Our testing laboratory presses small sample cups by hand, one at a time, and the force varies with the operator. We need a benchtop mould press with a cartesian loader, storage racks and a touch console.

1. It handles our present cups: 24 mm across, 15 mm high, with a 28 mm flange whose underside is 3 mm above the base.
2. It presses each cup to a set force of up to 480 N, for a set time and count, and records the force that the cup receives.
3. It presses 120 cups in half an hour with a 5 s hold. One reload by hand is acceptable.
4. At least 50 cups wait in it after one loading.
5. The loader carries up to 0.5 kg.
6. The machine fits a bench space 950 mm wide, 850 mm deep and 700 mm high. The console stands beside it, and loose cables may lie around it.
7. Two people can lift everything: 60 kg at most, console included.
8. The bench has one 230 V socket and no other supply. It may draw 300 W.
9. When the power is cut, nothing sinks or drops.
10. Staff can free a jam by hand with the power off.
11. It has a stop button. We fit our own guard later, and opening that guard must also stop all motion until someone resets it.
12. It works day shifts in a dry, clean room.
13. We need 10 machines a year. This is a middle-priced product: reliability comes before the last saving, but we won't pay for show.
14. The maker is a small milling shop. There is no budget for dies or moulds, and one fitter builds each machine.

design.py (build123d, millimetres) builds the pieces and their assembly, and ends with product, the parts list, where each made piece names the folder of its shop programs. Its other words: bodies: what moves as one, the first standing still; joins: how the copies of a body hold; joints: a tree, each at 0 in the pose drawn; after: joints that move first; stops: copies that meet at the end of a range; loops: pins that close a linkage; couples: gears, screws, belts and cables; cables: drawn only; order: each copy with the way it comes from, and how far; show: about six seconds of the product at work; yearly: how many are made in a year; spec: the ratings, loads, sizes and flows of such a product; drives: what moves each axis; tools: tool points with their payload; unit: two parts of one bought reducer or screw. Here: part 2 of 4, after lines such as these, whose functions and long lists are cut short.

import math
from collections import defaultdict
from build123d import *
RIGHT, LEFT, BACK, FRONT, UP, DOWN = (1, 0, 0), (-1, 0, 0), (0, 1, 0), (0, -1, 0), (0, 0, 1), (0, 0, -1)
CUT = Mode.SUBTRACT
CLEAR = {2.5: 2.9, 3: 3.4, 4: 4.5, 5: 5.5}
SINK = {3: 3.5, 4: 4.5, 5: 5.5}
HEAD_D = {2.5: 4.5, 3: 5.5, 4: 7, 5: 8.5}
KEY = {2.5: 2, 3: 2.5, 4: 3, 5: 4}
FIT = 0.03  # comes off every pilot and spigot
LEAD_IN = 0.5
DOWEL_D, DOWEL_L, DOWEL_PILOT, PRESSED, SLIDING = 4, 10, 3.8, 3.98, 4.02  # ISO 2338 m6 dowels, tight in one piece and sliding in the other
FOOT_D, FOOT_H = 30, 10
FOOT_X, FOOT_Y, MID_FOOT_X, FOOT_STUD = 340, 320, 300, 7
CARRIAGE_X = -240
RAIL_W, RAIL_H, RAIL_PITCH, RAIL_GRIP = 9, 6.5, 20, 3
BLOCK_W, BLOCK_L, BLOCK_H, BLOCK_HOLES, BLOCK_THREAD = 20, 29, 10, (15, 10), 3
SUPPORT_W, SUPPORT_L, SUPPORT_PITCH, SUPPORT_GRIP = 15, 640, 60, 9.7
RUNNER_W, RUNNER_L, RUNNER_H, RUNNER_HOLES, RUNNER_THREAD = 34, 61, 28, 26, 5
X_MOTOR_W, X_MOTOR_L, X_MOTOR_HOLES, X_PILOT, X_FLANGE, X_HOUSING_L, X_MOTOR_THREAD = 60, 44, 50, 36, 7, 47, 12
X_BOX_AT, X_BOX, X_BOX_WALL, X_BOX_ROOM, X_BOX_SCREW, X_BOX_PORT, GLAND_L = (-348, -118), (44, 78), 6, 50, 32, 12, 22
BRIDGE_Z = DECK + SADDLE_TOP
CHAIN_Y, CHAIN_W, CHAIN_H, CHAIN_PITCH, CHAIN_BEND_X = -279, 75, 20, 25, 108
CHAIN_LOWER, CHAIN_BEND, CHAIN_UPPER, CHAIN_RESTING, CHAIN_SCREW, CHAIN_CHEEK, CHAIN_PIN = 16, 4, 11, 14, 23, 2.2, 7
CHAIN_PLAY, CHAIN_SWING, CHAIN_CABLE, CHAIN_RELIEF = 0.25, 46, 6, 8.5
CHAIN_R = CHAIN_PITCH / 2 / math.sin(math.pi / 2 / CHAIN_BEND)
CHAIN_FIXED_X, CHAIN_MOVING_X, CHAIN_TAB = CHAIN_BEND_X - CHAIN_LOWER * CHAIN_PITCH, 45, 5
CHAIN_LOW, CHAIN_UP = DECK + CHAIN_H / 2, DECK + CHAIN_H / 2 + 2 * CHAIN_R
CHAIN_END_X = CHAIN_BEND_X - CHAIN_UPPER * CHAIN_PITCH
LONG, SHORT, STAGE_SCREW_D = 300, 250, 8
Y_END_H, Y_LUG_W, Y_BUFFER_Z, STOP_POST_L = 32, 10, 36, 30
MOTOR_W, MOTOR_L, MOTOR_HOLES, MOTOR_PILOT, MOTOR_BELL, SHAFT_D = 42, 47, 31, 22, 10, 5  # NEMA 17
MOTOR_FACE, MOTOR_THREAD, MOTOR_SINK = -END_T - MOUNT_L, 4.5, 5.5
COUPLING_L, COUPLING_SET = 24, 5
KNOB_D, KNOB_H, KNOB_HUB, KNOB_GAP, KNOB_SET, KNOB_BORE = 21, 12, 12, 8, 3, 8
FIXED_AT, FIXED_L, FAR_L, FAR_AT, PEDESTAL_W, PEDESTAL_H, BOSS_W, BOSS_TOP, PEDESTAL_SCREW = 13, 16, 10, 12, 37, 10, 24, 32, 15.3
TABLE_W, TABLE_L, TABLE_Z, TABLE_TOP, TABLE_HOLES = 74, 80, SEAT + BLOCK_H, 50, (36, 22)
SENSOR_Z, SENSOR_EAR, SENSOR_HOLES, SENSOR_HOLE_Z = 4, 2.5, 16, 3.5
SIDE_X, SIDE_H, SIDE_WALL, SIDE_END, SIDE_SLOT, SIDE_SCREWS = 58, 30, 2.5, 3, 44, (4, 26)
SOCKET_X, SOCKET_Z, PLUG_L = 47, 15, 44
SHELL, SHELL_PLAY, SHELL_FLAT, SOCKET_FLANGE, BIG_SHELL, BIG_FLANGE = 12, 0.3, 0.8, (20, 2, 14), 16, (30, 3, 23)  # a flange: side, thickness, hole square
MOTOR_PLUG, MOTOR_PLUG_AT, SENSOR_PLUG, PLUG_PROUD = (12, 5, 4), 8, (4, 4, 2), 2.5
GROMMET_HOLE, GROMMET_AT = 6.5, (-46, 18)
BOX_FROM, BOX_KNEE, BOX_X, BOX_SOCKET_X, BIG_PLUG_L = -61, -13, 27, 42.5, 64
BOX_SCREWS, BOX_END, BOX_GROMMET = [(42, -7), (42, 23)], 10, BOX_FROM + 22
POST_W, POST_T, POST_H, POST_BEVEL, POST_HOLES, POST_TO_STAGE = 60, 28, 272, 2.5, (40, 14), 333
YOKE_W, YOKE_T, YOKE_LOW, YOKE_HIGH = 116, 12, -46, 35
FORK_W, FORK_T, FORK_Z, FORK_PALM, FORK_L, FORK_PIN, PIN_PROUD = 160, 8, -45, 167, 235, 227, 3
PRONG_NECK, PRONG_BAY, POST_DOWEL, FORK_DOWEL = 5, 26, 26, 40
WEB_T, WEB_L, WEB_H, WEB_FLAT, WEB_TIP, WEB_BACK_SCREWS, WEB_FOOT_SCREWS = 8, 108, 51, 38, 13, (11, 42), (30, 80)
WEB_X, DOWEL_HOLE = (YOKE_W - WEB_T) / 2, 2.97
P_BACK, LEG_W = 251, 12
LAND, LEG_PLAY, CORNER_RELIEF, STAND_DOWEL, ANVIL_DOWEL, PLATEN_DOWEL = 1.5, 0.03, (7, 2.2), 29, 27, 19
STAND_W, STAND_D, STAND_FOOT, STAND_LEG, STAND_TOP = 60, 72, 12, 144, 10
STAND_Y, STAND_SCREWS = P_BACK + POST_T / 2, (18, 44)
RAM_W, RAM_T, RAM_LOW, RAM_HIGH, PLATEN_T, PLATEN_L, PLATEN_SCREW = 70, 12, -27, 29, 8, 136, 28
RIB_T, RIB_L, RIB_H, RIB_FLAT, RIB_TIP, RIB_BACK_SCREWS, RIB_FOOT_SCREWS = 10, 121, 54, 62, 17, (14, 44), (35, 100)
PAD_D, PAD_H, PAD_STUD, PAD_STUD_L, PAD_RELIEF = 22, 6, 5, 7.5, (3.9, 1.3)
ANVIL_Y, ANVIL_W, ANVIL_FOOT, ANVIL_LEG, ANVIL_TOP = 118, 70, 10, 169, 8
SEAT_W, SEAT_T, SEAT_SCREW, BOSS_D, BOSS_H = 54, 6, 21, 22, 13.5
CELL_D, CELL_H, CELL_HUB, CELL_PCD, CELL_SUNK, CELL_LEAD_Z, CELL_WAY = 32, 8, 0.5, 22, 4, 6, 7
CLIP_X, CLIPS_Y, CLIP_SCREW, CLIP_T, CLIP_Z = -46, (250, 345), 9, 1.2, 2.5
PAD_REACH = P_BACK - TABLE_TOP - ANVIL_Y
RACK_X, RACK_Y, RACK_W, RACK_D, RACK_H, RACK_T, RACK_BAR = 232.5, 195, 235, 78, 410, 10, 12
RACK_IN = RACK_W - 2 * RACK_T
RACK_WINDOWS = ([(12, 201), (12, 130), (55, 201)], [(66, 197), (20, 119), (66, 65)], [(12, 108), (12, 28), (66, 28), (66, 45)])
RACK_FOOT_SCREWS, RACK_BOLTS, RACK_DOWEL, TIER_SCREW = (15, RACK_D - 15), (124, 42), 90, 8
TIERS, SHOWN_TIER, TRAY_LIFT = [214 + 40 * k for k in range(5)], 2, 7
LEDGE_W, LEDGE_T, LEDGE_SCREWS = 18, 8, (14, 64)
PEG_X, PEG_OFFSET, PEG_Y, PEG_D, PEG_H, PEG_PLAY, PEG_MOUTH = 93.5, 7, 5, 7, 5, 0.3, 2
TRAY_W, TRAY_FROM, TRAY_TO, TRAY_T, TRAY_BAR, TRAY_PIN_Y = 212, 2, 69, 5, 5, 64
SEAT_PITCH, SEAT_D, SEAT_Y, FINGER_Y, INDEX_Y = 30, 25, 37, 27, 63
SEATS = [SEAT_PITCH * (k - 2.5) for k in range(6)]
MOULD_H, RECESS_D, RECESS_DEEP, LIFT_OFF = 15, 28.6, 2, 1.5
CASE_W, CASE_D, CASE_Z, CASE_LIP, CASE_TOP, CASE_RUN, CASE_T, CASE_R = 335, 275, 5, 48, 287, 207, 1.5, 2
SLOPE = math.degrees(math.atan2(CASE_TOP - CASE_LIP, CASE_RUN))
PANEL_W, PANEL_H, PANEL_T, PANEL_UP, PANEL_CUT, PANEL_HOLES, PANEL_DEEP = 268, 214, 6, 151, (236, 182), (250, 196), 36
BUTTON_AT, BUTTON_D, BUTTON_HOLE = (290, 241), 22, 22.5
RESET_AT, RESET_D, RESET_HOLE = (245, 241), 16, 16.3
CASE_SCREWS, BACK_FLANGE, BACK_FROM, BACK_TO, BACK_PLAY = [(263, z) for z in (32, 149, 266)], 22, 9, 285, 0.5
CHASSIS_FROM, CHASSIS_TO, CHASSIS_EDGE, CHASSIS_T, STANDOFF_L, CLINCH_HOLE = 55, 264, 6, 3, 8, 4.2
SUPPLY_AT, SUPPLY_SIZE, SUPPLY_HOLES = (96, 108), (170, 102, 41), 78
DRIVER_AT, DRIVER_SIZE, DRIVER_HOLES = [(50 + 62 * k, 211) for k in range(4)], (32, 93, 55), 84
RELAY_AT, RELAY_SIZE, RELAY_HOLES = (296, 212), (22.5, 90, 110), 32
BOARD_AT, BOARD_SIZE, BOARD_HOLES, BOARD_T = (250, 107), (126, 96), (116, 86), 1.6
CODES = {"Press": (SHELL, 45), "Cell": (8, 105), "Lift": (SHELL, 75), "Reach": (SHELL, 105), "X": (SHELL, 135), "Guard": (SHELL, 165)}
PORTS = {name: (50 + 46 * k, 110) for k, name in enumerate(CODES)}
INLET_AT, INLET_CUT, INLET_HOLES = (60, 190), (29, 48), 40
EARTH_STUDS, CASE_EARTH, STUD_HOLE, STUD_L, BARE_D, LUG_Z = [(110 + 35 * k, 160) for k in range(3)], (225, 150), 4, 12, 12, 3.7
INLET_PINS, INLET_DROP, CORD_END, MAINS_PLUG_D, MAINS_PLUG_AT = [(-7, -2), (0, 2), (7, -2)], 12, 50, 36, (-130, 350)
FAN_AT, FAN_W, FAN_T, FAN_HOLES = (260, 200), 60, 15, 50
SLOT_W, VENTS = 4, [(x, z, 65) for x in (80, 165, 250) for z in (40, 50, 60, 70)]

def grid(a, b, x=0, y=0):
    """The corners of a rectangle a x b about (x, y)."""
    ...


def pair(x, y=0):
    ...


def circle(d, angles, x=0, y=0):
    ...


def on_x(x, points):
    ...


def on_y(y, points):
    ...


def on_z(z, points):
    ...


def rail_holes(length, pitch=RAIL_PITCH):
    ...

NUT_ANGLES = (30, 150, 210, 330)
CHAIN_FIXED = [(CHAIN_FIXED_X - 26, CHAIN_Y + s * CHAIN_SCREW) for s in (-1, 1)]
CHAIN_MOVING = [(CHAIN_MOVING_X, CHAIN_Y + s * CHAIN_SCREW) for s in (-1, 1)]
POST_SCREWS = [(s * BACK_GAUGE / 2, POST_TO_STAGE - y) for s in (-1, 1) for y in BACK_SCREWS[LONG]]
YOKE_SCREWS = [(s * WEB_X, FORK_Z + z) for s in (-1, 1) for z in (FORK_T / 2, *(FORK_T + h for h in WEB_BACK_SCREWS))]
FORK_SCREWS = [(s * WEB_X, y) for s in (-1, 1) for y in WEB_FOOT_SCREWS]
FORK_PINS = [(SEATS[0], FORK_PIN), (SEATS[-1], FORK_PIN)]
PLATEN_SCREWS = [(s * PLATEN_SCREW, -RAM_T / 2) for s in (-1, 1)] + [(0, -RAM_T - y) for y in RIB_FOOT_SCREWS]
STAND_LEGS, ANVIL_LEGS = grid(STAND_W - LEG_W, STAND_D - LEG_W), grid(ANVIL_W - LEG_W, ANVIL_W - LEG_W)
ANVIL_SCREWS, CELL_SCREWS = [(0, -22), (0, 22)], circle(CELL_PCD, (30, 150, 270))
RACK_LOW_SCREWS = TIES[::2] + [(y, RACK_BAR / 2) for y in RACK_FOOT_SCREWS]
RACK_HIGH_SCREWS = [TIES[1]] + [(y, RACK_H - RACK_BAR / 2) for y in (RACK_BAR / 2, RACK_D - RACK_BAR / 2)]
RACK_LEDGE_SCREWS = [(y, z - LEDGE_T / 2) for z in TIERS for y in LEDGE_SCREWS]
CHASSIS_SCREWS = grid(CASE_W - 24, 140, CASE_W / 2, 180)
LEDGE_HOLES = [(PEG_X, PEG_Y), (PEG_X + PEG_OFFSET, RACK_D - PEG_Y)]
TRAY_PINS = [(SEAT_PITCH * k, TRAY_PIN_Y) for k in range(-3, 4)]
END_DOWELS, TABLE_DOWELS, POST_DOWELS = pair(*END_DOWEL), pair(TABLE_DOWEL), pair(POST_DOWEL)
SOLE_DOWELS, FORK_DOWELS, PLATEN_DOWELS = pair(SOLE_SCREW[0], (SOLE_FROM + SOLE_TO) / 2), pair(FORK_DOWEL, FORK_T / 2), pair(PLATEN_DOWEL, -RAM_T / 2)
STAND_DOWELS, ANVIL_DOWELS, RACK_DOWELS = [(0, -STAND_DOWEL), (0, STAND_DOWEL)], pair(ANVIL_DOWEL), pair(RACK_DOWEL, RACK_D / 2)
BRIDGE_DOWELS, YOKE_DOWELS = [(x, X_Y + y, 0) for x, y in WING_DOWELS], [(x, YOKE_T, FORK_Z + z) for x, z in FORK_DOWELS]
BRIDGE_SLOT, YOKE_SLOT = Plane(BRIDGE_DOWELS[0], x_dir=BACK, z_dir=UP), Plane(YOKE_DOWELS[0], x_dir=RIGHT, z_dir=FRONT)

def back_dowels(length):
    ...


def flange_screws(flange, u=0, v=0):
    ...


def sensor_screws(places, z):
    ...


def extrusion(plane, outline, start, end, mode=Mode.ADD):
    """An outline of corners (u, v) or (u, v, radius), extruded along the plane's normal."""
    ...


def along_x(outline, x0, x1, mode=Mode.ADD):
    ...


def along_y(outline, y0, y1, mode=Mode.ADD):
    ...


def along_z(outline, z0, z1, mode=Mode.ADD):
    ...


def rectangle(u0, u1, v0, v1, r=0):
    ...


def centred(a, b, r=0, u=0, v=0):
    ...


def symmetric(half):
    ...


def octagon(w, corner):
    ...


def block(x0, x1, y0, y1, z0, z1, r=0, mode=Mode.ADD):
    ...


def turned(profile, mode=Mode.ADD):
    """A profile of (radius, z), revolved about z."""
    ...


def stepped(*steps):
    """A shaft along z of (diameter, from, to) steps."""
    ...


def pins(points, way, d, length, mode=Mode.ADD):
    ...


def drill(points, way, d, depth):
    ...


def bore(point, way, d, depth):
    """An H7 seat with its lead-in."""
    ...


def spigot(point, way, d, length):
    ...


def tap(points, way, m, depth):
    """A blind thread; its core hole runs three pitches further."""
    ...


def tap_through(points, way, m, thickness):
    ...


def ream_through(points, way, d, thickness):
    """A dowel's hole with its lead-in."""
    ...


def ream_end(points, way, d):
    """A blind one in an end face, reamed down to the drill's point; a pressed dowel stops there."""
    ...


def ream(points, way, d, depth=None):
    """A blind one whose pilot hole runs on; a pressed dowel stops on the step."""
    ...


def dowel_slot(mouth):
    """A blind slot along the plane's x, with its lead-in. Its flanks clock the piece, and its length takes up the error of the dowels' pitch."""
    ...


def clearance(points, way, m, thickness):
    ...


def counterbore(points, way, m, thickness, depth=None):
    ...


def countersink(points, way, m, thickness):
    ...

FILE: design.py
def make_post():
    """The stage lies against its +y face."""
    with BuildPart() as piece:
        along_z(centred(POST_W, POST_T), 0, POST_H)
        chamfer(piece.edges().filter_by(Axis.Z).group_by(Axis.Y)[0], POST_BEVEL)
        counterbore(on_y(-POST_T / 2, POST_SCREWS), BACK, 4, POST_T, 7)
        tap(on_z(0, grid(*POST_HOLES)), UP, 5, 13.5)
        ream_end(on_z(0, POST_DOWELS), UP, SLIDING)
        ream([(x, POST_T / 2, POST_TO_STAGE - y) for x, y in back_dowels(LONG)], FRONT, SLIDING)
    return piece.part


def make_fork_yoke():
    with BuildPart() as piece:
        along_y(rectangle(-YOKE_W / 2, YOKE_W / 2, YOKE_LOW, YOKE_HIGH, 1.5), 0, YOKE_T)
        counterbore(on_y(YOKE_T, grid(*TABLE_HOLES)), FRONT, 5, YOKE_T)
        clearance(on_y(YOKE_T, YOKE_SCREWS), FRONT, 4, YOKE_T)
        ream(on_y(0, TABLE_DOWELS), BACK, SLIDING)
        ream(YOKE_DOWELS[1:], FRONT, SLIDING)
        dowel_slot(YOKE_SLOT)
    return piece.part


def gusset(thick, length, high, flat, tip, back_screws, foot_screws, m):
    with BuildPart() as piece:
        along_x([(0, 0), (length, 0), (length, tip, 2), (flat, high, 2), (0, high)], -thick / 2, thick / 2)
        tap([(0, 0, z) for z in back_screws], BACK, m, 11.5)
        tap([(0, y, 0) for y in foot_screws], UP, 4, 10.5)
    return piece.part


def make_fork_gusset():
    return gusset(WEB_T, WEB_L, WEB_H, WEB_FLAT, WEB_TIP, WEB_BACK_SCREWS, WEB_FOOT_SCREWS, 4)


FORK_SEAT_Y = FORK_PIN - INDEX_Y + SEAT_Y


def make_fork():
    """Each prong passes between the last two seats of a tray and leaves a bay under the outer one, so that the anvil's boss reaches all six"""
    side, neck = FORK_W / 2, SEATS[-1] - SEAT_PITCH / 2
    inner, outer, near, far = neck - PRONG_NECK / 2, neck + PRONG_NECK / 2, FORK_SEAT_Y - PRONG_BAY / 2, FORK_SEAT_Y + PRONG_BAY / 2
    bay = [(side, near, 2), (outer, near, SEAT_D / 2 - 0.5), (outer, far, SEAT_D / 2 - 0.5), (side, far, 2)]
    with BuildPart() as piece:
        along_z(symmetric([(YOKE_W / 2 + 2, 0), (side, 17, 3), *bay, (side, FORK_L, 3), (inner, FORK_L, 3), (inner, FORK_PALM, 6)]), 0, FORK_T)
        ream_end(on_y(0, FORK_DOWELS), BACK, PRESSED)
        countersink(on_z(0, FORK_SCREWS), UP, 4, FORK_T)
        tap([(s * WEB_X, 0, FORK_T / 2) for s in (-1, 1)], BACK, 4, 10.5)
        drill(on_z(FORK_T, FORK_PINS), DOWN, DOWEL_HOLE, FORK_T)  # reamed for the dowels that index a tray
    return piece.part


# Press head, stand and anvil

def make_ram_plate():
    with BuildPart() as piece:
        along_y(rectangle(-RAM_W / 2, RAM_W / 2, RAM_LOW, RAM_HIGH), -RAM_T, 0)
        counterbore(on_y(-RAM_T, grid(*TABLE_HOLES)), BACK, 5, RAM_T)
        counterbore([(0, 0, RAM_LOW + z) for z in RIB_BACK_SCREWS], FRONT, 5, RAM_T)
        tap(on_z(RAM_LOW, PLATEN_SCREWS[:2]), UP, 4, 10.5)
        ream(on_y(0, TABLE_DOWELS), FRONT, SLIDING)
        ream_end(on_z(RAM_LOW, PLATEN_DOWELS), UP, PRESSED)
    return piece.part


def make_press_gusset():
    return gusset(RIB_T, RIB_L, RIB_H, RIB_FLAT, RIB_TIP, RIB_BACK_SCREWS, RIB_FOOT_SCREWS, 5)


def make_platen():
    with BuildPart() as piece:
        along_z([(-RAM_W / 2, 0), (-RAM_W / 2, -PLATEN_L, 3), (RAM_W / 2, -PLATEN_L, 3), (RAM_W / 2, 0)], 0, PLATEN_T)
        counterbore(on_z(0, PLATEN_SCREWS), UP, 4, PLATEN_T)
        tap_through([(0, -PAD_REACH, 0)], UP, PAD_STUD, PLATEN_T)
        ream_through(on_z(PLATEN_T, PLATEN_DOWELS), DOWN, SLIDING, PLATEN_T)
    return piece.part


def pad_profile(d, high):
    return [(d / 2 - LEAD_IN, -high), (d / 2, LEAD_IN - high), (d / 2, 0), (PAD_STUD / 2, 0), (PAD_STUD / 2, PAD_STUD_L - LEAD_IN), (PAD_STUD / 2 - LEAD_IN, PAD_STUD_L)]


def pad(d, high):
    """Screws in up to its shoulder and is changed with a tommy bar."""
    neck, wide = PAD_RELIEF
    with BuildPart() as piece:
        turned([(0, -high), *pad_profile(d, high), (0, PAD_STUD_L)])
        turned([(neck / 2, 0), (PAD_STUD, 0), (PAD_STUD, wide), (neck / 2, wide)], CUT)
        drill([(0, -d / 2, -high / 2)], BACK, 2.8, 7)
    return piece.part


def make_press_pad():
    return pad(PAD_D, PAD_H)


def make_anvil_boss():
    """Stands on the load cell, rises through fork and tray, and lifts the mould off its seat: all of the force goes through the cell."""
    return pad(BOSS_D, BOSS_H)


def leg(length):
    with BuildPart() as piece:
        along_z(centred(LEG_W, LEG_W), 0, length)
        tap([(0, 0, 0)], UP, 5, 15)
        tap([(0, 0, length)], DOWN, 5, 15)
    return piece.part


def make_stand_leg():
    return leg(STAND_LEG)


def make_anvil_leg():
    return leg(ANVIL_LEG)


def leg_plate(width, depth, thick, legs, way):
    """A plate with a land toward its legs. They lie in the land's corner notches, which locate and clock them"""
    low, (relief, inset) = thick if way == UP else -LAND, CORNER_RELIEF
    along_z(centred(width, depth, 1), min(low, 0), max(low + LAND, thick))
    for x, y in legs:
        along_z(centred(LEG_W + 2 * LEG_PLAY, LEG_W + 2 * LEG_PLAY, 0, x, y), low, low + LAND, CUT)
        drill([(*(v - math.copysign(LEG_W / 2 - inset, v) for v in (x, y)), low)], UP, relief, LAND)
    counterbore(on_z(0 if way == UP else thick, legs), way, 5, thick)


def foot_plate(width, depth, thick, legs, bolts, dowels):
    with BuildPart() as piece:
        leg_plate(width, depth, thick, legs, UP)
        counterbore(on_z(thick + LAND, bolts), DOWN, 5, thick + LAND, SINK[5] + LAND)
        ream(on_z(0, dowels), UP, SLIDING)
    return piece.part


def make_stand_foot():
    return foot_plate(STAND_W, STAND_D, STAND_FOOT, STAND_LEGS, grid(*STAND_SCREWS), STAND_DOWELS)


def make_stand_top():
    with BuildPart() as piece:
        leg_plate(STAND_W, STAND_D, STAND_TOP, STAND_LEGS, DOWN)
        counterbore(on_z(-LAND, grid(*POST_HOLES)), UP, 5, STAND_TOP + LAND, SINK[5] + LAND)
        ream(on_z(STAND_TOP, POST_DOWELS), DOWN, PRESSED)
    return piece.part


def make_anvil_foot():
    return foot_plate(ANVIL_W, ANVIL_W, ANVIL_FOOT, ANVIL_LEGS, ANVIL_SCREWS, ANVIL_DOWELS)


def make_anvil_top():
    with BuildPart() as piece:
        leg_plate(ANVIL_W, ANVIL_W, ANVIL_TOP, ANVIL_LEGS, DOWN)
        bore((0, 0, ANVIL_TOP), DOWN, CELL_D, CELL_SUNK)  # centres the load cell
        counterbore(on_z(-LAND, CELL_SCREWS), UP, 3, ANVIL_TOP + LAND)
        tap_through(on_z(ANVIL_TOP, pair(SEAT_SCREW)), DOWN, 3, ANVIL_TOP + LAND)
    return piece.part


def make_cell_seat():
    """Closes over the load cell and its lead, and touches neither it nor the boss."""
    room = CELL_H + CELL_HUB - CELL_SUNK
    with BuildPart() as piece:
        along_z(centred(SEAT_W, SEAT_W, 6), 0, SEAT_T)
        drill([(0, 0, 0)], UP, CELL_D + 1, room)
        block(-CELL_WAY / 2, CELL_WAY / 2, 0, SEAT_W / 2, 0, room, mode=CUT)
        drill([(0, 0, 0)], UP, BOSS_D + 2, SEAT_T)
        countersink(on_z(SEAT_T, pair(SEAT_SCREW)), DOWN, 3, SEAT_T)
    return piece.part


# Racks

def make_rack_side():
    """Countersunk on its +x face; the left side is its mirror image."""
    with BuildPart() as piece:
        along_x(rectangle(0, RACK_D, 0, RACK_H), 0, RACK_T)
        for window in RACK_WINDOWS:
            along_x([(*p, 3) for p in window], 0, RACK_T, CUT)
        countersink(on_x(RACK_T, RACK_LOW_SCREWS + RACK_HIGH_SCREWS), LEFT, 4, RACK_T)
        tap([(RACK_T / 2, 0, z + TIER_SCREW) for z in TIERS], BACK, 3, 7.5)
        countersink(on_x(RACK_T, RACK_LEDGE_SCREWS), LEFT, 3, RACK_T)
    return piece.part


def make_left_rack_side():
    with BuildPart() as piece:
        add(mirror(make_rack_side(), Plane.YZ, mode=Mode.PRIVATE))
    return piece.part


def end_threads(points):
    for s in (-1, 1):
        tap(on_x(s * RACK_IN / 2, points), (-s, 0, 0), 4, 12)


def make_rack_foot():
    with BuildPart() as piece:
        block(-RACK_IN / 2, RACK_IN / 2, 0, RACK_D, 0, RACK_BAR)
        counterbore(on_z(RACK_BAR, grid(*RACK_BOLTS, 0, RACK_D / 2)), DOWN, 5, RACK_BAR)
        end_threads([(y, RACK_BAR / 2) for y in RACK_FOOT_SCREWS])
        ream(on_z(0, RACK_DOWELS), UP, SLIDING)
    return piece.part


def make_rack_top():
    with BuildPart() as piece:
        block(-RACK_IN / 2, RACK_IN / 2, 0, RACK_D, 0, RACK_BAR)
        block(RACK_T - RACK_IN / 2, RACK_IN / 2 - RACK_T, RACK_BAR, RACK_D - RACK_BAR, 0, RACK_BAR, 6, CUT)
        end_threads([(y, RACK_BAR / 2) for y in (RACK_BAR / 2, RACK_D - RACK_BAR / 2)])
    return piece.part


def make_rack_tie():
    with BuildPart() as piece:
        along_x(centred(RACK_BAR, RACK_BAR), -RACK_IN / 2, RACK_IN / 2)
        end_threads([(0, 0)])
    return piece.part


def make_ledge():
    """Its +x face lies on the rack's side; turned end for end it fits the other side, where its peg then stands further out."""
    with BuildPart() as piece:
        along_y(centred(LEDGE_W, LEDGE_T), 0, RACK_D)
        tap([(LEDGE_W / 2, y, 0) for y in LEDGE_SCREWS], LEFT, 3, 11.5)
        tap_through([(x - (RACK_IN - LEDGE_W) / 2, y, LEDGE_T / 2) for x, y in LEDGE_HOLES], DOWN, 4, LEDGE_T)
    return piece.part


def make_tray():
    """Six moulds hang by their flanges in its recesses. Slid in from behind between the rack's sides, it runs onto two cone pegs and drops in front of
    two domed screw heads. Its two notches differ, so that it can't go home upside down."""
    reach, side, half = SEATS[-1] + SEAT_D / 2, TRAY_W / 2, PEG_D / 2 + PEG_PLAY
    root, corner = PEG_Y + half, -PEG_X - PEG_OFFSET + half + 1.5
    notch = [(PEG_X - half - PEG_MOUTH, TRAY_FROM), (PEG_X - half, PEG_Y), (PEG_X + half, PEG_Y), (PEG_X + half + PEG_MOUTH, TRAY_FROM)]
    with BuildPart() as piece:
        along_z([(corner, TRAY_FROM, 1), *notch, (side, TRAY_FROM, 2), (side, TRAY_TO, 2), (-side, TRAY_TO, 2), (-side, root, 2), (corner, root, 2)], 0, TRAY_T)
        drill([(PEG_X, PEG_Y, TRAY_T)], DOWN, 2 * half, TRAY_T)
        bar = TRAY_FROM + TRAY_BAR
        along_z([(-reach, bar, 6), (reach, bar, 6), (reach, FINGER_Y), (-reach, FINGER_Y)], 0, TRAY_T, CUT)
        with BuildSketch():
            with Locations(*((x, SEAT_Y - 6) for x in SEATS)):
                SlotCenterToCenter(12, SEAT_D, rotation=90)
        extrude(amount=TRAY_T, mode=CUT)
        drill([(x, SEAT_Y, TRAY_T) for x in SEATS], DOWN, RECESS_D, RECESS_DEEP)
        drill(on_z(TRAY_T, TRAY_PINS), DOWN, DOWEL_HOLE, TRAY_T)
        countersink([(x, INDEX_Y, 0) for x, _ in FORK_PINS], UP, 3, TRAY_T)  # leads the fork's dowels in
    return piece.part


# Console

SLOPE_PLANE = Plane((CASE_W / 2, 0, CASE_LIP), x_dir=RIGHT, z_dir=(0, -math.sin(math.radians(SLOPE)), math.cos(math.radians(SLOPE))))
PANEL_PLANE = SLOPE_PLANE.shift_origin(SLOPE_PLANE.from_local_coords((0, PANEL_UP, 0)))
LIP_INSIDE = (CASE_T, CASE_LIP - CASE_T * math.tan(math.radians(90 - SLOPE) / 2))
BROW_INSIDE = (CASE_RUN + CASE_T * math.tan(math.radians(SLOPE) / 2), CASE_TOP - CASE_T)
CASE_SIDE = [(CASE_T, CASE_Z), (CASE_D, CASE_Z), (CASE_D, CASE_TOP - CASE_T), (*BROW_INSIDE, CASE_R), (*LIP_INSIDE, CASE_R)]
BACK_SLOTS = VENTS + [(FAN_AT[0], FAN_AT[1] + z, 2 * int(math.sqrt(27 ** 2 - z ** 2)) - SLOT_W) for z in range(-21, 22, 7)]
INLET_SCREWS = [(INLET_AT[0] + s * INLET_HOLES / 2, INLET_AT[1]) for s in (-1, 1)]
BACK_HOLES = [(CLEAR[3], INLET_SCREWS), (CLEAR[4], grid(FAN_HOLES, FAN_HOLES, *FAN_AT)), (STUD_HOLE, EARTH_STUDS)]
PORT_HOLES = [(*PORTS[name], shell + SHELL_PLAY) for name, (shell, _) in CODES.items()]
# A driver reaches the panel's two lower screws through slots in the floor, which the chassis then covers
ACCESS = [PANEL_PLANE.from_local_coords((x, y, 0)) for x, y in pair(PANEL_HOLES[0] / 2, -PANEL_HOLES[1] / 2)]
ACCESS, ACCESS_SLOT = [(p.X, p.Y + (p.Z - CASE_Z - CASE_T / 2) * math.tan(math.radians(SLOPE))) for p in ACCESS], (20, 10)


def make_console_tray():
    outer, floor = CASE_R + CASE_T, CASE_Z + CASE_T
    with BuildPart() as piece:
        along_y([(0, CASE_TOP), (0, CASE_Z, outer), (CASE_W, CASE_Z, outer), (CASE_W, CASE_TOP), (CASE_W - CASE_T, CASE_TOP), (CASE_W - CASE_T, floor, CASE_R), (CASE_T, floor, CASE_R), (CASE_T, CASE_TOP)], 0, CASE_D)
        along_x(CASE_SIDE, 0, CASE_W, Mode.INTERSECT)
        clearance(on_x(0, CASE_SCREWS), RIGHT, 3, CASE_W)
        drill([(0, *CASE_EARTH)], RIGHT, STUD_HOLE, CASE_T)
        clearance(on_z(CASE_Z, CHASSIS_SCREWS), UP, 3, CASE_T)
        with BuildSketch(Plane.XY.offset(CASE_Z)):
            with Locations(*ACCESS):
                SlotOverall(*ACCESS_SLOT, rotation=90)
        extrude(amount=CASE_T, mode=CUT)
    return piece.part


def make_console_face():
    outer = CASE_R + CASE_T
    with BuildPart() as piece:
        along_x([(0, CASE_Z), (CASE_T, CASE_Z), (*LIP_INSIDE, CASE_R), (*BROW_INSIDE, CASE_R), (CASE_D, CASE_TOP - CASE_T), (CASE_D, CASE_TOP), (CASE_RUN, CASE_TOP, outer), (0, CASE_LIP, outer)], 0, CASE_W)
        extrusion(PANEL_PLANE, centred(*PANEL_CUT, 2), -CASE_T - 1, 1, CUT)
        clearance([PANEL_PLANE.from_local_coords((x, y, 1)) for x, y in grid(*PANEL_HOLES)], -PANEL_PLANE.z_dir, 3, CASE_T + 2)
        drill([(*BUTTON_AT, CASE_TOP)], DOWN, BUTTON_HOLE, CASE_T)
        drill([(*RESET_AT, CASE_TOP)], DOWN, RESET_HOLE, CASE_T)
    return piece.part


def make_console_back():
    outer, a, b, tip = CASE_R + CASE_T, CASE_T + BACK_PLAY, CASE_W - CASE_T - BACK_PLAY, CASE_D - BACK_FLANGE
    with BuildPart() as piece:
        along_z([(a, tip), (a, CASE_D, outer), (b, CASE_D, outer), (b, tip), (b - CASE_T, tip), (b - CASE_T, CASE_D - CASE_T, CASE_R), (a + CASE_T, CASE_D - CASE_T, CASE_R), (a + CASE_T, tip)], BACK_FROM, BACK_TO)
        drill(on_x(0, CASE_SCREWS), RIGHT, CLINCH_HOLE, CASE_W)
        for d, points in BACK_HOLES:
            drill(on_y(CASE_D, points), FRONT, d, CASE_T)
        along_y(centred(*INLET_CUT, 1, *INLET_AT), CASE_D - CASE_T, CASE_D, CUT)
        with BuildSketch(Plane.XZ.offset(-CASE_D)):
            for x, z, d in PORT_HOLES:  # the flat keeps a port from turning
                with Locations((x, z)):
                    Circle(d / 2)
                with Locations((x, z - d / 2)):
                    Rectangle(d, 2 * SHELL_FLAT, mode=CUT)
            for x, z, length in BACK_SLOTS:
                with Locations((x, z)):
                    SlotOverall(length, SLOT_W)
        extrude(amount=CASE_T, mode=CUT)
    return piece.part


SUPPLY_SCREWS = [(SUPPLY_AT[0] + s * SUPPLY_HOLES / 2, SUPPLY_AT[1]) for s in (-1, 1)]
DRIVER_SCREWS = [(x, y + s * DRIVER_HOLES / 2) for x, y in DRIVER_AT for s in (-1, 1)]
BOARD_SCREWS = grid(*BOARD_HOLES, *BOARD_AT)
RELAY_SCREWS = [(RELAY_AT[0] + x, RELAY_AT[1]) for x, _ in pair(RELAY_HOLES / 2)]


def make_chassis():
    with BuildPart() as piece:
        block(CHASSIS_EDGE, CASE_W - CHASSIS_EDGE, CHASSIS_FROM, CHASSIS_TO, 0, CHASSIS_T, 3)
        clearance(on_z(CHASSIS_T, SUPPLY_SCREWS), DOWN, 3, CHASSIS_T)
        tap_through(on_z(CHASSIS_T, DRIVER_SCREWS + RELAY_SCREWS), DOWN, 3, CHASSIS_T)
        drill(on_z(CHASSIS_T, BOARD_SCREWS + CHASSIS_SCREWS), DOWN, CLINCH_HOLE, CHASSIS_T)
    return piece.part


def make_controller_board():
    with BuildPart() as piece:
        along_z(centred(*BOARD_SIZE), 0, BOARD_T)
        drill(on_z(BOARD_T, grid(*BOARD_HOLES)), DOWN, 3.2, BOARD_T)
    return piece.part


# Bought parts

def shank(m, length, top=0):
    tip = 0.12 * m
    return [(0, -length), (m / 2 - tip, -length), (m / 2, tip - length), (m / 2, top)]


def key_socket(across, top, depth):
    along_z(circle(across / math.cos(math.pi / 6), range(0, 360, 60)), top - depth, top, CUT)


def make_cap_screw(m, length):
    r = HEAD_D[m] / 2
    with BuildPart() as piece:
        turned([*shank(m, length), (r, 0), (r, 0.9 * m), (0.9 * r, m), (0, m)])
        key_socket(KEY[m], m, 0.55 * m)
    return piece.part


def make_countersunk_screw(m, length):
    with BuildPart() as piece:
        turned([*shank(m, length, -0.62 * m), (1.12 * m, 0), (0, 0)])
        key_socket(KEY[m] - 0.5, 0, 0.44 * m)
    return piece.part


def make_button_screw(m, length):
    r, high = 0.95 * m, 0.55 * m
    with BuildPart() as piece:
        turned([*shank(m, length), (r, 0), (r, 0.15 * high), (0.9 * r, 0.4 * high), (0.4 * r, high), (0, high)])
        key_socket(KEY[m] - 0.5, high, 0.35 * m)
    return piece.part


def make_set_screw(m, length):
    with BuildPart() as piece:
        turned([*shank(m, length), (0, 0)])
        key_socket(m / 2, 0, 1.5)
    return piece.part


def make_nut(m, across, high):
    with BuildPart() as piece:
        along_z(circle(across / math.cos(math.pi / 6), range(0, 360, 60)), 0, high)
        drill([(0, 0, 0)], UP, m, high)
    return piece.part


def make_lock_nut(m, across, high):
    with BuildPart() as piece:
        along_z(octagon(across, 1.5), 0, high)
        drill([(0, 0, 0)], UP, m, high)
    return piece.part


def make_e_clip(groove, outer):
    with BuildPart() as piece:
        pins([(0, 0, 0)], UP, outer, 0.7)
        drill([(0, 0, 0)], UP, groove, 0.7)
        block(0, outer, -0.42 * groove, 0.42 * groove, 0, 0.7, mode=CUT)
    return piece.part


def make_dowel(d):
    with BuildPart() as piece:
        turned([(0, 0), (0.4 * d, 0), (d / 2, 0.1 * d), (d / 2, DOWEL_L - 0.1 * d), (0.4 * d, DOWEL_L), (0, DOWEL_L)])
    return piece.part


def make_peg():
    with BuildPart() as piece:
        turned([*shank(4, 6), (PEG_D / 2, 0), (PEG_D / 2, 1.5), (1.8, PEG_H), (0, PEG_H)])
        key_socket(2.5, PEG_H, 2.5)
    return piece.part


def make_earth_stud():
    with BuildPart() as piece:
        turned([(0, 0), (2, 0), (2, STUD_L - 0.48), (1.52, STUD_L), (0, STUD_L)])
    return piece.part


def make_gland(d, cores):
    with BuildPart() as piece:
        turned([(0, -8), (6, -8), (6, 5.5), (8.35, 5.5), (8.35, 16), (7.95, 17.1), (6, GLAND_L), (0, GLAND_L)])
        along_z(circle(15 / math.cos(math.pi / 6), range(0, 360, 60)), 0, 3.5)
        drill(on_z(-8, cores), UP, d, GLAND_L + 8)
    return piece.part


def make_cable_clip():
    with BuildPart() as piece:
        along_y([(-CLIP_SCREW - 5, 0), (3, 0, 2), (3, 2 * CLIP_Z + 0.5, 2.5), (-3, 2 * CLIP_Z + 0.5, 2.5), (-3, CLIP_T), (-CLIP_SCREW - 5, CLIP_T)], -5, 5)
        drill([(0, -5, CLIP_Z)], BACK, 3, 10)
        clearance([(-CLIP_SCREW, 0, 0)], UP, 4, CLIP_T)
    return piece.part


def make_clinch_nut():
    with BuildPart() as piece:
        stepped((4.2, -0.9, 0), (6.3, 0, 1.5))
        drill([(0, 0, 1.5)], DOWN, 3, 2.4)
    return piece.part


def make_foot():
    with BuildPart() as piece:
        turned([(0, -FOOT_H), (FOOT_D / 2 - 2, -FOOT_H), (FOOT_D / 2, 0), (3, 0), (3, FOOT_STUD), (0, FOOT_STUD)])
    return piece.part

def make_console_foot():
    with BuildPart() as piece:
        turned([(0, -CASE_Z), (8.4, -CASE_Z), (10, 0), (0, 0)])
    return piece.part


def make_buffer(length):
    with BuildPart() as piece:
        stepped((3, -5, 0), (8, 0, length))
    return piece.part


def make_stop_post():
    with BuildPart() as piece:
        along_z(circle(5.5 / math.cos(math.pi / 6), range(0, 360, 60)), 0, STOP_POST_L)
        pins([(0, 0, 0)], DOWN, 3, 6)
        drill([(0, 0, STOP_POST_L)], DOWN, 3, 7)
    return piece.part


def race(width, z0, z1, groove, depth, top):
    """The section of a rail with a raceway in each side."""
    return symmetric([(width / 2, z0), (width / 2, groove - 0.8), (width / 2 - depth, groove - 0.4), (width / 2 - depth, groove + 0.4), (width / 2, groove + 0.8), (width / 2, z1 - top), (width / 2 - top, z1)])


def make_rail(length):
    with BuildPart() as piece:
        along_x(race(RAIL_W, 0, RAIL_H, 4.4, 0.8, 0.3), -length / 2, length / 2)
        holes = [(x, 0, RAIL_H) for x in rail_holes(length)]
        drill(holes, DOWN, 3.5, RAIL_H)
        drill(holes, DOWN, 6, RAIL_H - RAIL_GRIP)
    return piece.part


def make_rail_block():
    with BuildPart() as piece:
        block(-BLOCK_L / 2, BLOCK_L / 2, -BLOCK_W / 2, BLOCK_W / 2, 2, BLOCK_H)
        along_x(race(RAIL_W + 0.06, 0, RAIL_H + 0.05, 4.4, 0.8, 0.2), -BLOCK_L / 2, BLOCK_L / 2, CUT)
        drill(on_z(BLOCK_H, grid(BLOCK_HOLES[1], BLOCK_HOLES[0])), DOWN, 3, BLOCK_THREAD)
    return piece.part


def make_support_rail():
    with BuildPart() as piece:
        along_x(race(SUPPORT_W, 0, SUPPORT_W, 9, 2, 1), -SUPPORT_L / 2, SUPPORT_L / 2)
        holes = [(x, 0, SUPPORT_W) for x in rail_holes(SUPPORT_L, SUPPORT_PITCH)]
        drill(holes, DOWN, 4.5, SUPPORT_W)
        drill(holes, DOWN, 7.5, SUPPORT_W - SUPPORT_GRIP)
    return piece.part


def make_support_block():
    with BuildPart() as piece:
        block(-20, 20, -RUNNER_W / 2, RUNNER_W / 2, 4.3, RUNNER_H)
        block(-RUNNER_L / 2, RUNNER_L / 2, 0.5 - RUNNER_W / 2, RUNNER_W / 2 - 0.5, 4.3, RUNNER_H - 1)
        pins([(RUNNER_L / 2, 0, RUNNER_H - 5)], RIGHT, 6, 5)  # grease nipple
        along_x(race(SUPPORT_W + 0.06, 0, SUPPORT_W + 0.05, 9, 2, 0.9), -RUNNER_L / 2, RUNNER_L / 2, CUT)
        drill(on_z(RUNNER_H, grid(RUNNER_HOLES, RUNNER_HOLES)), DOWN, 4, RUNNER_THREAD)
    return piece.part


def flat(at, z0, z1):
    """A flat on a shaft, for a set screw."""
    block(-6, 6, at, at + 3, z0, z1, mode=CUT)


SCREW_END, SCREW_THREAD, SHOULDER = -11, (1, 8), FIXED_AT + 12


def make_ball_screw(length):
    """Sold with its ends machined; the ball track is left plain"""
    far = length - FAR_AT - 4
    with BuildPart() as piece:
        stepped((SHAFT_D, SCREW_END, SCREW_THREAD[0]), (6, SCREW_THREAD[0], SHOULDER), (STAGE_SCREW_D, SHOULDER, far), (6, far, far + 5), (4, far + 5, far + 5.75), (6, far + 5.75, far + 8))
        flat(2, SCREW_END, 0)
    return piece.part


def make_ball_nut(screw, d, flange, pcd, thick, length, m):
    with BuildPart() as piece:
        stepped((flange, -thick, 0), (d - FIT, 0, length))
        block(-flange, flange, -0.6 * d, 0.6 * d, -thick, length, mode=Mode.INTERSECT)
        drill([(0, 0, -thick)], UP, screw + 0.06, thick + length)
        clearance(on_z(0, circle(pcd, NUT_ANGLES)), DOWN, m, thick)
    return piece.part


def make_coupling(outer, length, first, second, split, m):
    with BuildPart() as piece:
        stepped((outer, 0, length / 2 - 2), (outer - 2, length / 2 - 2, length / 2 + 2), (outer, length / 2 + 2, length))
        drill([(0, 0, 0)], UP, first + 0.02, split)
        drill([(0, 0, length)], DOWN, second + 0.02, length - split)
        drill([(0, outer / 2, z) for z in (COUPLING_SET, length - COUPLING_SET)], FRONT, m, outer / 2)
    return piece.part


def keyed(width, high):
    """A small plug's outline: one corner is cut off."""
    return [(-width / 2, -high / 2), (width / 2, -high / 2), (width / 2, high / 2 - 1), (width / 2 - 1, high / 2), (-width / 2, high / 2)]


def make_lead_plug(width, high, deep):
    with BuildPart() as piece:
        along_z(keyed(width, high), -deep, 0)
        along_z(centred(width + 1, high + 1), 0, PLUG_PROUD)
    return piece.part


def lead_socket(plane, size):
    extrusion(plane, keyed(*size[:2]), -size[2], 0, CUT)


MOTOR_SOCKET = Plane((MOTOR_W / 2, MOTOR_PLUG_AT, MOTOR_BELL / 2 - MOTOR_L), x_dir=BACK, z_dir=RIGHT)
X_MOTOR_SOCKET = Plane((-X_MOTOR_W / 2, 0, MOTOR_BELL / 2 - X_MOTOR_L), x_dir=BACK, z_dir=LEFT)
SENSOR_SOCKET = Plane((14, 0, 4), x_dir=BACK, z_dir=RIGHT)


def make_motor_case():
    """Both end bells and the tie bolts between them."""
    corners = grid(MOTOR_HOLES, MOTOR_HOLES)
    with BuildPart() as piece:
        along_z(octagon(MOTOR_W, 3), -MOTOR_BELL, 0)
        along_z(octagon(MOTOR_W, 3), -MOTOR_L, MOTOR_BELL - MOTOR_L)
        pins(on_z(-MOTOR_BELL, corners), DOWN, 2.5, MOTOR_L - 2 * MOTOR_BELL)
        spigot((0, 0, 0), UP, MOTOR_PILOT, 2)
        drill([(0, 0, 2)], DOWN, SHAFT_D + 0.06, MOTOR_L + 2)
        drill(on_z(0, corners), DOWN, 3, MOTOR_THREAD)
        lead_socket(MOTOR_SOCKET, MOTOR_PLUG)
    return piece.part


def make_motor_stator():
    with BuildPart() as piece:
        along_z(octagon(MOTOR_W - 1, 6), MOTOR_BELL - MOTOR_L, -MOTOR_BELL)
        drill([(0, 0, 0)], DOWN, 22.4, MOTOR_L)
        drill(on_z(0, grid(MOTOR_HOLES, MOTOR_HOLES)), DOWN, 2.6, MOTOR_L)
    return piece.part


def make_motor_rotor():
    rear = -MOTOR_L - KNOB_GAP - 7
    with BuildPart() as piece:
        stepped((SHAFT_D, rear, MOTOR_BELL - MOTOR_L + 0.1), (22, MOTOR_BELL - MOTOR_L + 0.1, -MOTOR_BELL - 0.1), (SHAFT_D, -MOTOR_BELL - 0.1, 20))
        flat(2, 5, 20)
        flat(2, rear, rear + 7)
    return piece.part


def make_x_motor_stator():
    with BuildPart() as piece:
        along_z(centred(X_MOTOR_W, X_MOTOR_W, 4), -X_FLANGE, 0)
        along_z(octagon(X_MOTOR_W, 16), -X_MOTOR_L, -X_FLANGE)
        spigot((0, 0, 0), UP, X_PILOT, 1.5)
        drill([(0, 0, 1.5)], DOWN, 8.06, X_MOTOR_L - 1)
        drill([(0, 0, -10)], DOWN, 34.4, X_MOTOR_L - 20)
        clearance(on_z(0, grid(X_MOTOR_HOLES, X_MOTOR_HOLES)), DOWN, 4, X_FLANGE)
        lead_socket(X_MOTOR_SOCKET, MOTOR_PLUG)
    return piece.part


def make_x_motor_rotor():
    with BuildPart() as piece:
        stepped((8, 3 - X_MOTOR_L, 10.1 - X_MOTOR_L), (34, 10.1 - X_MOTOR_L, -10.1), (8, -10.1, 24))
        flat(3.5, 9, 24)
    return piece.part


def make_sensor():
    with BuildPart() as piece:
        along_y([(0, 0), (14, 0), (14, 16), (9.5, 16), (9.5, 8), (4.5, 8), (4.5, 16), (0, 16)], -3, 3)
        along_x(rectangle(-11.5, 11.5, 0, 7, 2), 0, SENSOR_EAR)
        drill(on_x(0, sensor_screws([0], 0)), RIGHT, 3.2, SENSOR_EAR)
        lead_socket(SENSOR_SOCKET, SENSOR_PLUG)
    return piece.part


BARREL = (5, 11)  # a plug enters, and its ring screws on, over this length


def coding(shell, code, play=0, mode=Mode.ADD):
    """The two keys in a socket's barrel, or with play their grooves in the plug."""
    for angle in (0, code):
        extrusion(Plane.XY.rotated((0, 0, angle)), rectangle(shell / 2 - 1.5 - play, shell / 2, -0.75 - play, 0.75 + play), *BARREL, mode)


def barrel(shell, code):
    stepped((shell, -10, 0), (shell + 2, 0, BARREL[1]))
    drill([(0, 0, BARREL[1])], DOWN, shell - 1, BARREL[1] - BARREL[0])
    coding(shell, code)


def flange(size, m):
    along_z(centred(size[0], size[0], 3), 0, size[1])
    clearance(on_z(0, flange_screws(size)), UP, m, size[1])


def make_socket(shell, code):
    """Wired on the bench, then screwed on by its flange without being turned."""
    with BuildPart() as piece:
        barrel(shell, code)
        flange(SOCKET_FLANGE, 2.5)
    return piece.part


def make_port(shell, code):
    """Held by a nut behind the panel."""
    with BuildPart() as piece:
        barrel(shell, code)
        pins([(0, 0, 0)], UP, shell + 6, 3)
        block(-shell, shell, shell / 2 - SHELL_FLAT, shell, -10, 0, mode=CUT)
    return piece.part


def make_plug(shell, code):
    r, (low, high) = shell / 2, BARREL
    with BuildPart() as piece:
        turned([(0, low), (r - 0.55, low), (r - 0.55, high), (r + 1, high), (r + 1, low), (r + 5, low), (r + 5, 14), (r + 3, 14), (r + 3, 27), (r + 4.5, 28), (r + 4.5, 37), (r + 1, 40), (r - 1, PLUG_L), (0, PLUG_L)])
        along_y(centred(r + 3, 8, 1, 0, 33), -r - 6, r + 6)  # cable clamp
        coding(shell, code, 0.1, CUT)
    return piece.part


def make_port_cap(shell):
    """Keeps dust out of a port that waits for its plug, and joins no contacts."""
    r, (low, high) = shell / 2, BARREL
    with BuildPart() as piece:
        turned([(0, high), (r + 1, high), (r + 1, low), (r + 5, low), (r + 5, high + 3), (0, high + 3)])
    return piece.part


def make_large_socket():
    with BuildPart() as piece:
        stepped((BIG_SHELL, -BOX_END, 0), (22, 0, 14))
        flange(BIG_FLANGE, 3)
        drill([(0, 0, 14)], DOWN, 18, 8)
    return piece.part


def make_large_plug():
    with BuildPart() as piece:
        turned([(0, 6), (8.95, 6), (8.95, 14), (11, 14), (11, 6.5), (14.5, 6.5), (14.5, 19), (12.5, 20), (12.5, 36), (11, 38), (10, 54), (8, 55), (8, BIG_PLUG_L), (0, BIG_PLUG_L)])
        along_x(centred(24, 8, 1.5, 0, BIG_PLUG_L - 4), -5, 5)
    return piece.part


def make_load_cell():
    """Its rim is screwed down and its hub takes the load"""
    r = (CELL_D - FIT) / 2
    with BuildPart() as piece:
        turned([(PAD_STUD / 2, CELL_HUB), (8, CELL_HUB), (8, 0), (r, 0), (r, CELL_H), (6, CELL_H), (6, CELL_H + CELL_HUB), (PAD_STUD / 2, CELL_H + CELL_HUB)])
        drill(on_z(0, CELL_SCREWS), UP, 3, CELL_H)
    return piece.part


def cheeks(outline, outer, at):
    """Both side plates at one pivot: the outer pair with eyes, or the inner pair with pins."""
    half = CHAIN_W / 2
    inside, gap = half - CHAIN_CHEEK, half - CHAIN_CHEEK - CHAIN_PLAY
    for s in (-1, 1):
        along_y(outline, *sorted((s * half, s * inside) if outer else (s * gap, s * (gap - CHAIN_CHEEK))))
        if outer:
            drill([(at, s * half, 0)], (0, -s, 0), CHAIN_PIN + 0.2, CHAIN_CHEEK)
        else:
            pins([(at, s * gap, 0)], (0, s, 0), CHAIN_PIN, CHAIN_CHEEK)


def rounded_end(root, tip):
    r = CHAIN_H / 2
    return [(root, -r), (tip, -r, r - 0.1), (tip, r, r - 0.1), (root, r)]


def make_chain_link():
    """Eyes at x = 0, pins one pitch further; it bends toward +z."""
    r, half, inside = CHAIN_H / 2, CHAIN_W / 2, CHAIN_W / 2 - 2 * CHAIN_CHEEK
    with BuildPart() as piece:
        block(r + 0.5, CHAIN_PITCH - r - 0.5, -half, half, -r, r)
        block(r, CHAIN_PITCH, CHAIN_PLAY - inside, inside - CHAIN_PLAY, -r, r, mode=CUT)
        cheeks(rounded_end(r + 1, -r), True, 0)
        cheeks(rounded_end(r + 1, CHAIN_PITCH + r), False, CHAIN_PITCH)
        block(r + 0.5, CHAIN_PITCH, -inside, inside, -r, 2 - r)
        block(r + 0.5, CHAIN_PITCH - 3, -inside, inside, r - 2, r)
    return piece.part


def make_chain_fixed_end():
    r, inside = CHAIN_H / 2, CHAIN_W / 2 - 2 * CHAIN_CHEEK
    with BuildPart() as piece:
        cheeks(rounded_end(-34, r), False, 0)
        block(-34, -r - 2, -inside, inside, -r, CHAIN_TAB - r)
        block(-34, -26, -7, 7, CHAIN_TAB - r, 6)
        drill([(-34, 0, 0)], RIGHT, CHAIN_CABLE, 8)  # strain relief
        clearance([(x - CHAIN_FIXED_X, y - CHAIN_Y, -r) for x, y in CHAIN_FIXED], UP, 4, CHAIN_TAB)
    return piece.part


CHAIN_TAB_AT = (CARRIAGE_X + CHAIN_MOVING_X - CHAIN_END_X, BRIDGE_Z - CHAIN_UP)


def make_chain_moving_end():
    """Its tab lies under the bridge, notched for the cable."""
    r, half, (x, z) = CHAIN_H / 2, CHAIN_W / 2, CHAIN_TAB_AT
    with BuildPart() as piece:
        cheeks([(-14, z - CHAIN_TAB), (-r - 1, z - CHAIN_TAB), (-r - 1, -r), *rounded_end(-14, r)[1:]], True, 0)
        block(x - 8, -r - 1, -half, half, z - CHAIN_TAB, z)
        block(x + 2, -r - 1, -12, 12, z - CHAIN_TAB, z, mode=CUT)
        block(x - 8, x, -7, 7, z - CHAIN_RELIEF - 6, z - CHAIN_TAB)
        drill([(x - 8, 0, z - CHAIN_RELIEF)], RIGHT, CHAIN_CABLE, 8)  # strain relief
        clearance([(x, y - CHAIN_Y, z) for _, y in CHAIN_MOVING], DOWN, 4, CHAIN_TAB)
    return piece.part


def chain_pivots(travel=0):
    """The pivots of the chain in x and z, one pitch apart along its two runs and the bend, which moves at half the carriage's speed."""
    bend = CHAIN_BEND_X + travel / 2

    def on_path(s):
        turn = min(max(s / CHAIN_R, 0), math.pi)
        return bend + min(s, 0) + CHAIN_R * math.sin(turn) - max(s - math.pi * CHAIN_R, 0), CHAIN_LOW + CHAIN_R * (1 - math.cos(turn))

    for _ in range(4):
        run = [CHAIN_FIXED_X - bend]
        for _ in range(CHAIN_LOWER + CHAIN_BEND + CHAIN_UPPER):
            s = run[-1] + CHAIN_PITCH
            for _ in range(12):
                s += CHAIN_PITCH - math.dist(on_path(s), on_path(run[-1]))
            run.append(s)
        pivots = [on_path(s) for s in run]
        bend += (CHAIN_END_X + travel - pivots[-1][0]) / 2
    return pivots


def chain_headings(travel=0):
    pivots = chain_pivots(travel)
    return [round(math.degrees(math.atan2(b[1] - a[1], b[0] - a[0])), 4) for a, b in zip(pivots, pivots[1:])]


SCREEN, SCREEN_ROOM = (211, 158), 1.5  # 10.4 inch


def make_touch_panel():
    with BuildPart() as piece:
        along_z(centred(PANEL_W, PANEL_H, 4), 0, PANEL_T)
        chamfer(piece.faces().sort_by(Axis.Z)[-1].edges(), 1.5)
        along_z(centred(PANEL_CUT[0] - 2, PANEL_CUT[1] - 2, 3), -PANEL_DEEP, 0)
        along_z(centred(*(v + 2 * SCREEN_ROOM for v in SCREEN)), PANEL_T - 3, PANEL_T, CUT)
        along_z(centred(36, 12, 2, 30 - PANEL_W / 2, 12 - PANEL_H / 2), PANEL_T, PANEL_T + 3)  # lid of its front USB socket
        drill(on_z(0, grid(*PANEL_HOLES)), UP, 3, 5.3)
    return piece.part


def make_screen_tape():
    with BuildPart() as piece:
        along_z(centred(*SCREEN), PANEL_T - 3, PANEL_T - 2)
        along_z(centred(*(v - 12 for v in SCREEN)), PANEL_T - 3, PANEL_T - 2, CUT)
    return piece.part


def make_screen():
    with BuildPart() as piece:
        along_z(centred(*SCREEN), PANEL_T - 2, PANEL_T - 0.5)
    return piece.part


def make_stop_button():
    with BuildPart() as piece:
        turned([(0, -45), (10, -45), (10, -12), (BUTTON_D / 2, -12), (BUTTON_D / 2, 0), (14.5, 0), (14.5, 8), (8, 8), (8, 14), (18, 14), (18, 20), (11, 25), (0, 26)])
    return piece.part


def make_reset_button():
    with BuildPart() as piece:
        stepped((RESET_D - 2, -28, -10), (RESET_D, -10, 0), (RESET_D + 3, 0, 3), (RESET_D - 2, 3, 5))
    return piece.part


def make_safety_relay():
    with BuildPart() as piece:
        along_z(centred(RELAY_HOLES + 8, 12, 2), 0, 3)
        along_x(symmetric([(RELAY_SIZE[1] / 2, 0), (RELAY_SIZE[1] / 2, RELAY_SIZE[2] - 25), (RELAY_SIZE[1] / 2 - 18, RELAY_SIZE[2] - 25), (RELAY_SIZE[1] / 2 - 18, RELAY_SIZE[2])]), -RELAY_SIZE[0] / 2, RELAY_SIZE[0] / 2)
        clearance(on_z(0, pair(RELAY_HOLES / 2)), UP, 3, 3)
    return piece.part


def make_power_supply():
    with BuildPart() as piece:
        along_z(centred(*SUPPLY_SIZE[:2]), 0, SUPPLY_SIZE[2])
        block(-SUPPLY_SIZE[0] / 2, 14 - SUPPLY_SIZE[0] / 2, -40, 40, 18, SUPPLY_SIZE[2], mode=CUT)
        drill([(s * SUPPLY_HOLES / 2, 0, 0) for s in (-1, 1)], UP, 3, 6)
    return piece.part


def make_driver():
    with BuildPart() as piece:
        along_z(centred(*DRIVER_SIZE[:2]), 0, 3)
        along_z(centred(DRIVER_SIZE[0], DRIVER_HOLES - 10), 3, DRIVER_SIZE[2] - 10)
        along_z(centred(10, DRIVER_HOLES - 20), DRIVER_SIZE[2] - 10, DRIVER_SIZE[2])
        clearance([(0, s * DRIVER_HOLES / 2, 0) for s in (-1, 1)], UP, 3, 3)
    return piece.part


def make_mains_inlet():
    with BuildPart() as piece:
        along_z(centred(INLET_HOLES + 10, INLET_CUT[1] + 8, 4), 0, 3)
        along_z(centred(INLET_CUT[0] - 0.6, INLET_CUT[1] - 0.6, 1), -35, 0)
        along_z(centred(24, 16, 2, 0, -INLET_DROP), -14, 3, CUT)  # IEC 60320 C14
        for x, y in INLET_PINS:
            along_z(centred(2, 4, 0, x, y - INLET_DROP), -14, 1 if x else 2.5)
        along_z(centred(19, 12, 1, 0, 14), 3, 6)
        drill([(s * INLET_HOLES / 2, 0, 0) for s in (-1, 1)], UP, 3.4, 3)
    return piece.part


def make_cord_connector():
    """IEC 60320 C13"""
    with BuildPart() as piece:
        along_z(centred(23.4, 15.4, 2), -13.5, 3)
        along_z(centred(26, 19, 4), 3, 30)
        pins([(0, 0, 30)], UP, 11, CORD_END - 30)
        for x, y in INLET_PINS:
            along_z(centred(1.95, 4, 0, x, y), -13.5, 3, CUT)  # the contacts grip the inlet's 2 x 4 pins
    return piece.part


def make_mains_plug():
    """CEE 7/4, with its earth clips in the rim"""
    with BuildPart() as piece:
        turned([(0, 0), (5.5, 0), (6, 16), (16, 28), (MAINS_PLUG_D / 2, 30), (MAINS_PLUG_D / 2, 50), (0, 50)])
        pins([(-9.5, 0, 50), (9.5, 0, 50)], UP, 4.8, 19)
    return piece.part


def make_fan():
    with BuildPart() as piece:
        along_z(centred(FAN_W, FAN_W, 4), 0, FAN_T)
        drill([(0, 0, 0)], UP, FAN_W - 3, FAN_T)
        pins([(0, 0, 1)], UP, 26, FAN_T - 2)
        along_z(centred(FAN_W - 2, 3), FAN_T - 3, FAN_T - 1)
        along_z(centred(3, FAN_W - 2), FAN_T - 3, FAN_T - 1)
        drill(on_z(0, grid(FAN_HOLES, FAN_HOLES)), UP, 4.3, FAN_T)
    return piece.part


def make_grommet():
    with BuildPart() as piece:
        stepped((9, -1, 0), (GROMMET_HOLE, 0, SIDE_WALL), (9, SIDE_WALL, SIDE_WALL + 1))
        drill([(0, 0, -1)], UP, 3.5, SIDE_WALL + 2)
    return piece.part


def make_earth_lug():
    with BuildPart() as piece:
        pins([(0, 0, 0)], UP, 9, 0.8)
        block(0, 15, -2, 2, 0, 0.8)
        drill([(0, 0, 0)], UP, 4.3, 0.8)
    return piece.part


# Where each copy stands, what carries it, and the order in which it is fitted

PLACES, BODIES, JOINS, ORDER = defaultdict(list), defaultdict(list), [], []
BODIES["frame"] = []


def spot(frame, point):
    return [round(v, 3) for v in (frame * Pos(*point)).position]


def aim(frame, way):
    return [round(v, 4) for v in (frame * Pos(*way)).position - frame.position]


def facing(point, way, x_dir=None):
    return Location(Plane(point, x_dir=x_dir, z_dir=way))


class Bench:
    """Fits copies in one frame of reference, to the product or to a group that is built aside."""

    def __init__(self, frame, body, steps=ORDER):
        self.frame, self.body, self.steps = frame, body, steps

    def at(self, place=Location(), body=None):
        return Bench(self.frame * place, body or self.body, self.steps)

    def aside(self):
        return Bench(self.frame, self.body, [])

    def copy(self, piece, place=Location(), body=None):
        PLACES[piece].append(self.frame * place)
        name = f"{piece}-{len(PLACES[piece])}"
        BODIES[body or self.body].append(name)
        return name

    def step(self, names, way=None, travel=40, **more):
        self.steps.append({"put": names, **({"from": aim(self.frame, way), "travel": travel} if way else {}), **more})
        return names

    def put(self, piece, place=Location(), way=None, travel=40):
        return self.step([self.copy(piece, place)], way, travel)[0]

    def several(self, piece, places, way, travel=40):
        return self.step([self.copy(piece, place) for place in places], way, travel)

    def screws(self, kind, points, out, travel=0):
        """Screws whose heads bear at the points; out is the side that the driver comes from."""
        return self.several(kind, [facing(p, out) for p in points], out, travel or float(kind.rpartition("x")[2]) + 2)

    def dowels(self, host, points, way, sunk=DOWEL_L / 2):
        """Pressed into the host, from whose face they stand out along way."""
        places = [facing(Vector(p) - Vector(way) * sunk, way) for p in points]
        JOINS.extend([pin, host, "press"] for pin in self.several("Dowel 4x10", places, way, 12))

    def add(self, name, group, way, travel=60):
        self.steps.append({"group": name, "steps": group.steps})
        self.step(["@" + name], way, travel)

    def bearing(self, size, place, rotor, way, travel):
        return self.step([self.copy(f"Bearing {size} outer", place), self.copy(f"Bearing {size} inner", place, rotor)], way, travel)


KEYS = {}  # copies that the joints, drives and stops name


def coded(circuit, part):
    """The name of a circuit's socket or plug; the lift has the standard coding."""
    return part.capitalize() if circuit == "Lift" else f"{circuit} {part}"


def fit_socket(bench, name, port, flange=SOCKET_FLANGE, screw="Cap screw M2.5x8"):
    wall = bench.at(port)
    wall.put(name, way=UP, travel=15)
    wall.screws(screw, on_z(flange[1], flange_screws(flange)), UP, 16)


def fit_sensor_row(bench, places, screws, out):
    bench.several("Sensor", places, out, 20)
    bench.screws("Cap screw M3x8", screws, out)
    bench.several("Sensor plug", [place * Location(SENSOR_SOCKET) for place in places], out, 8)
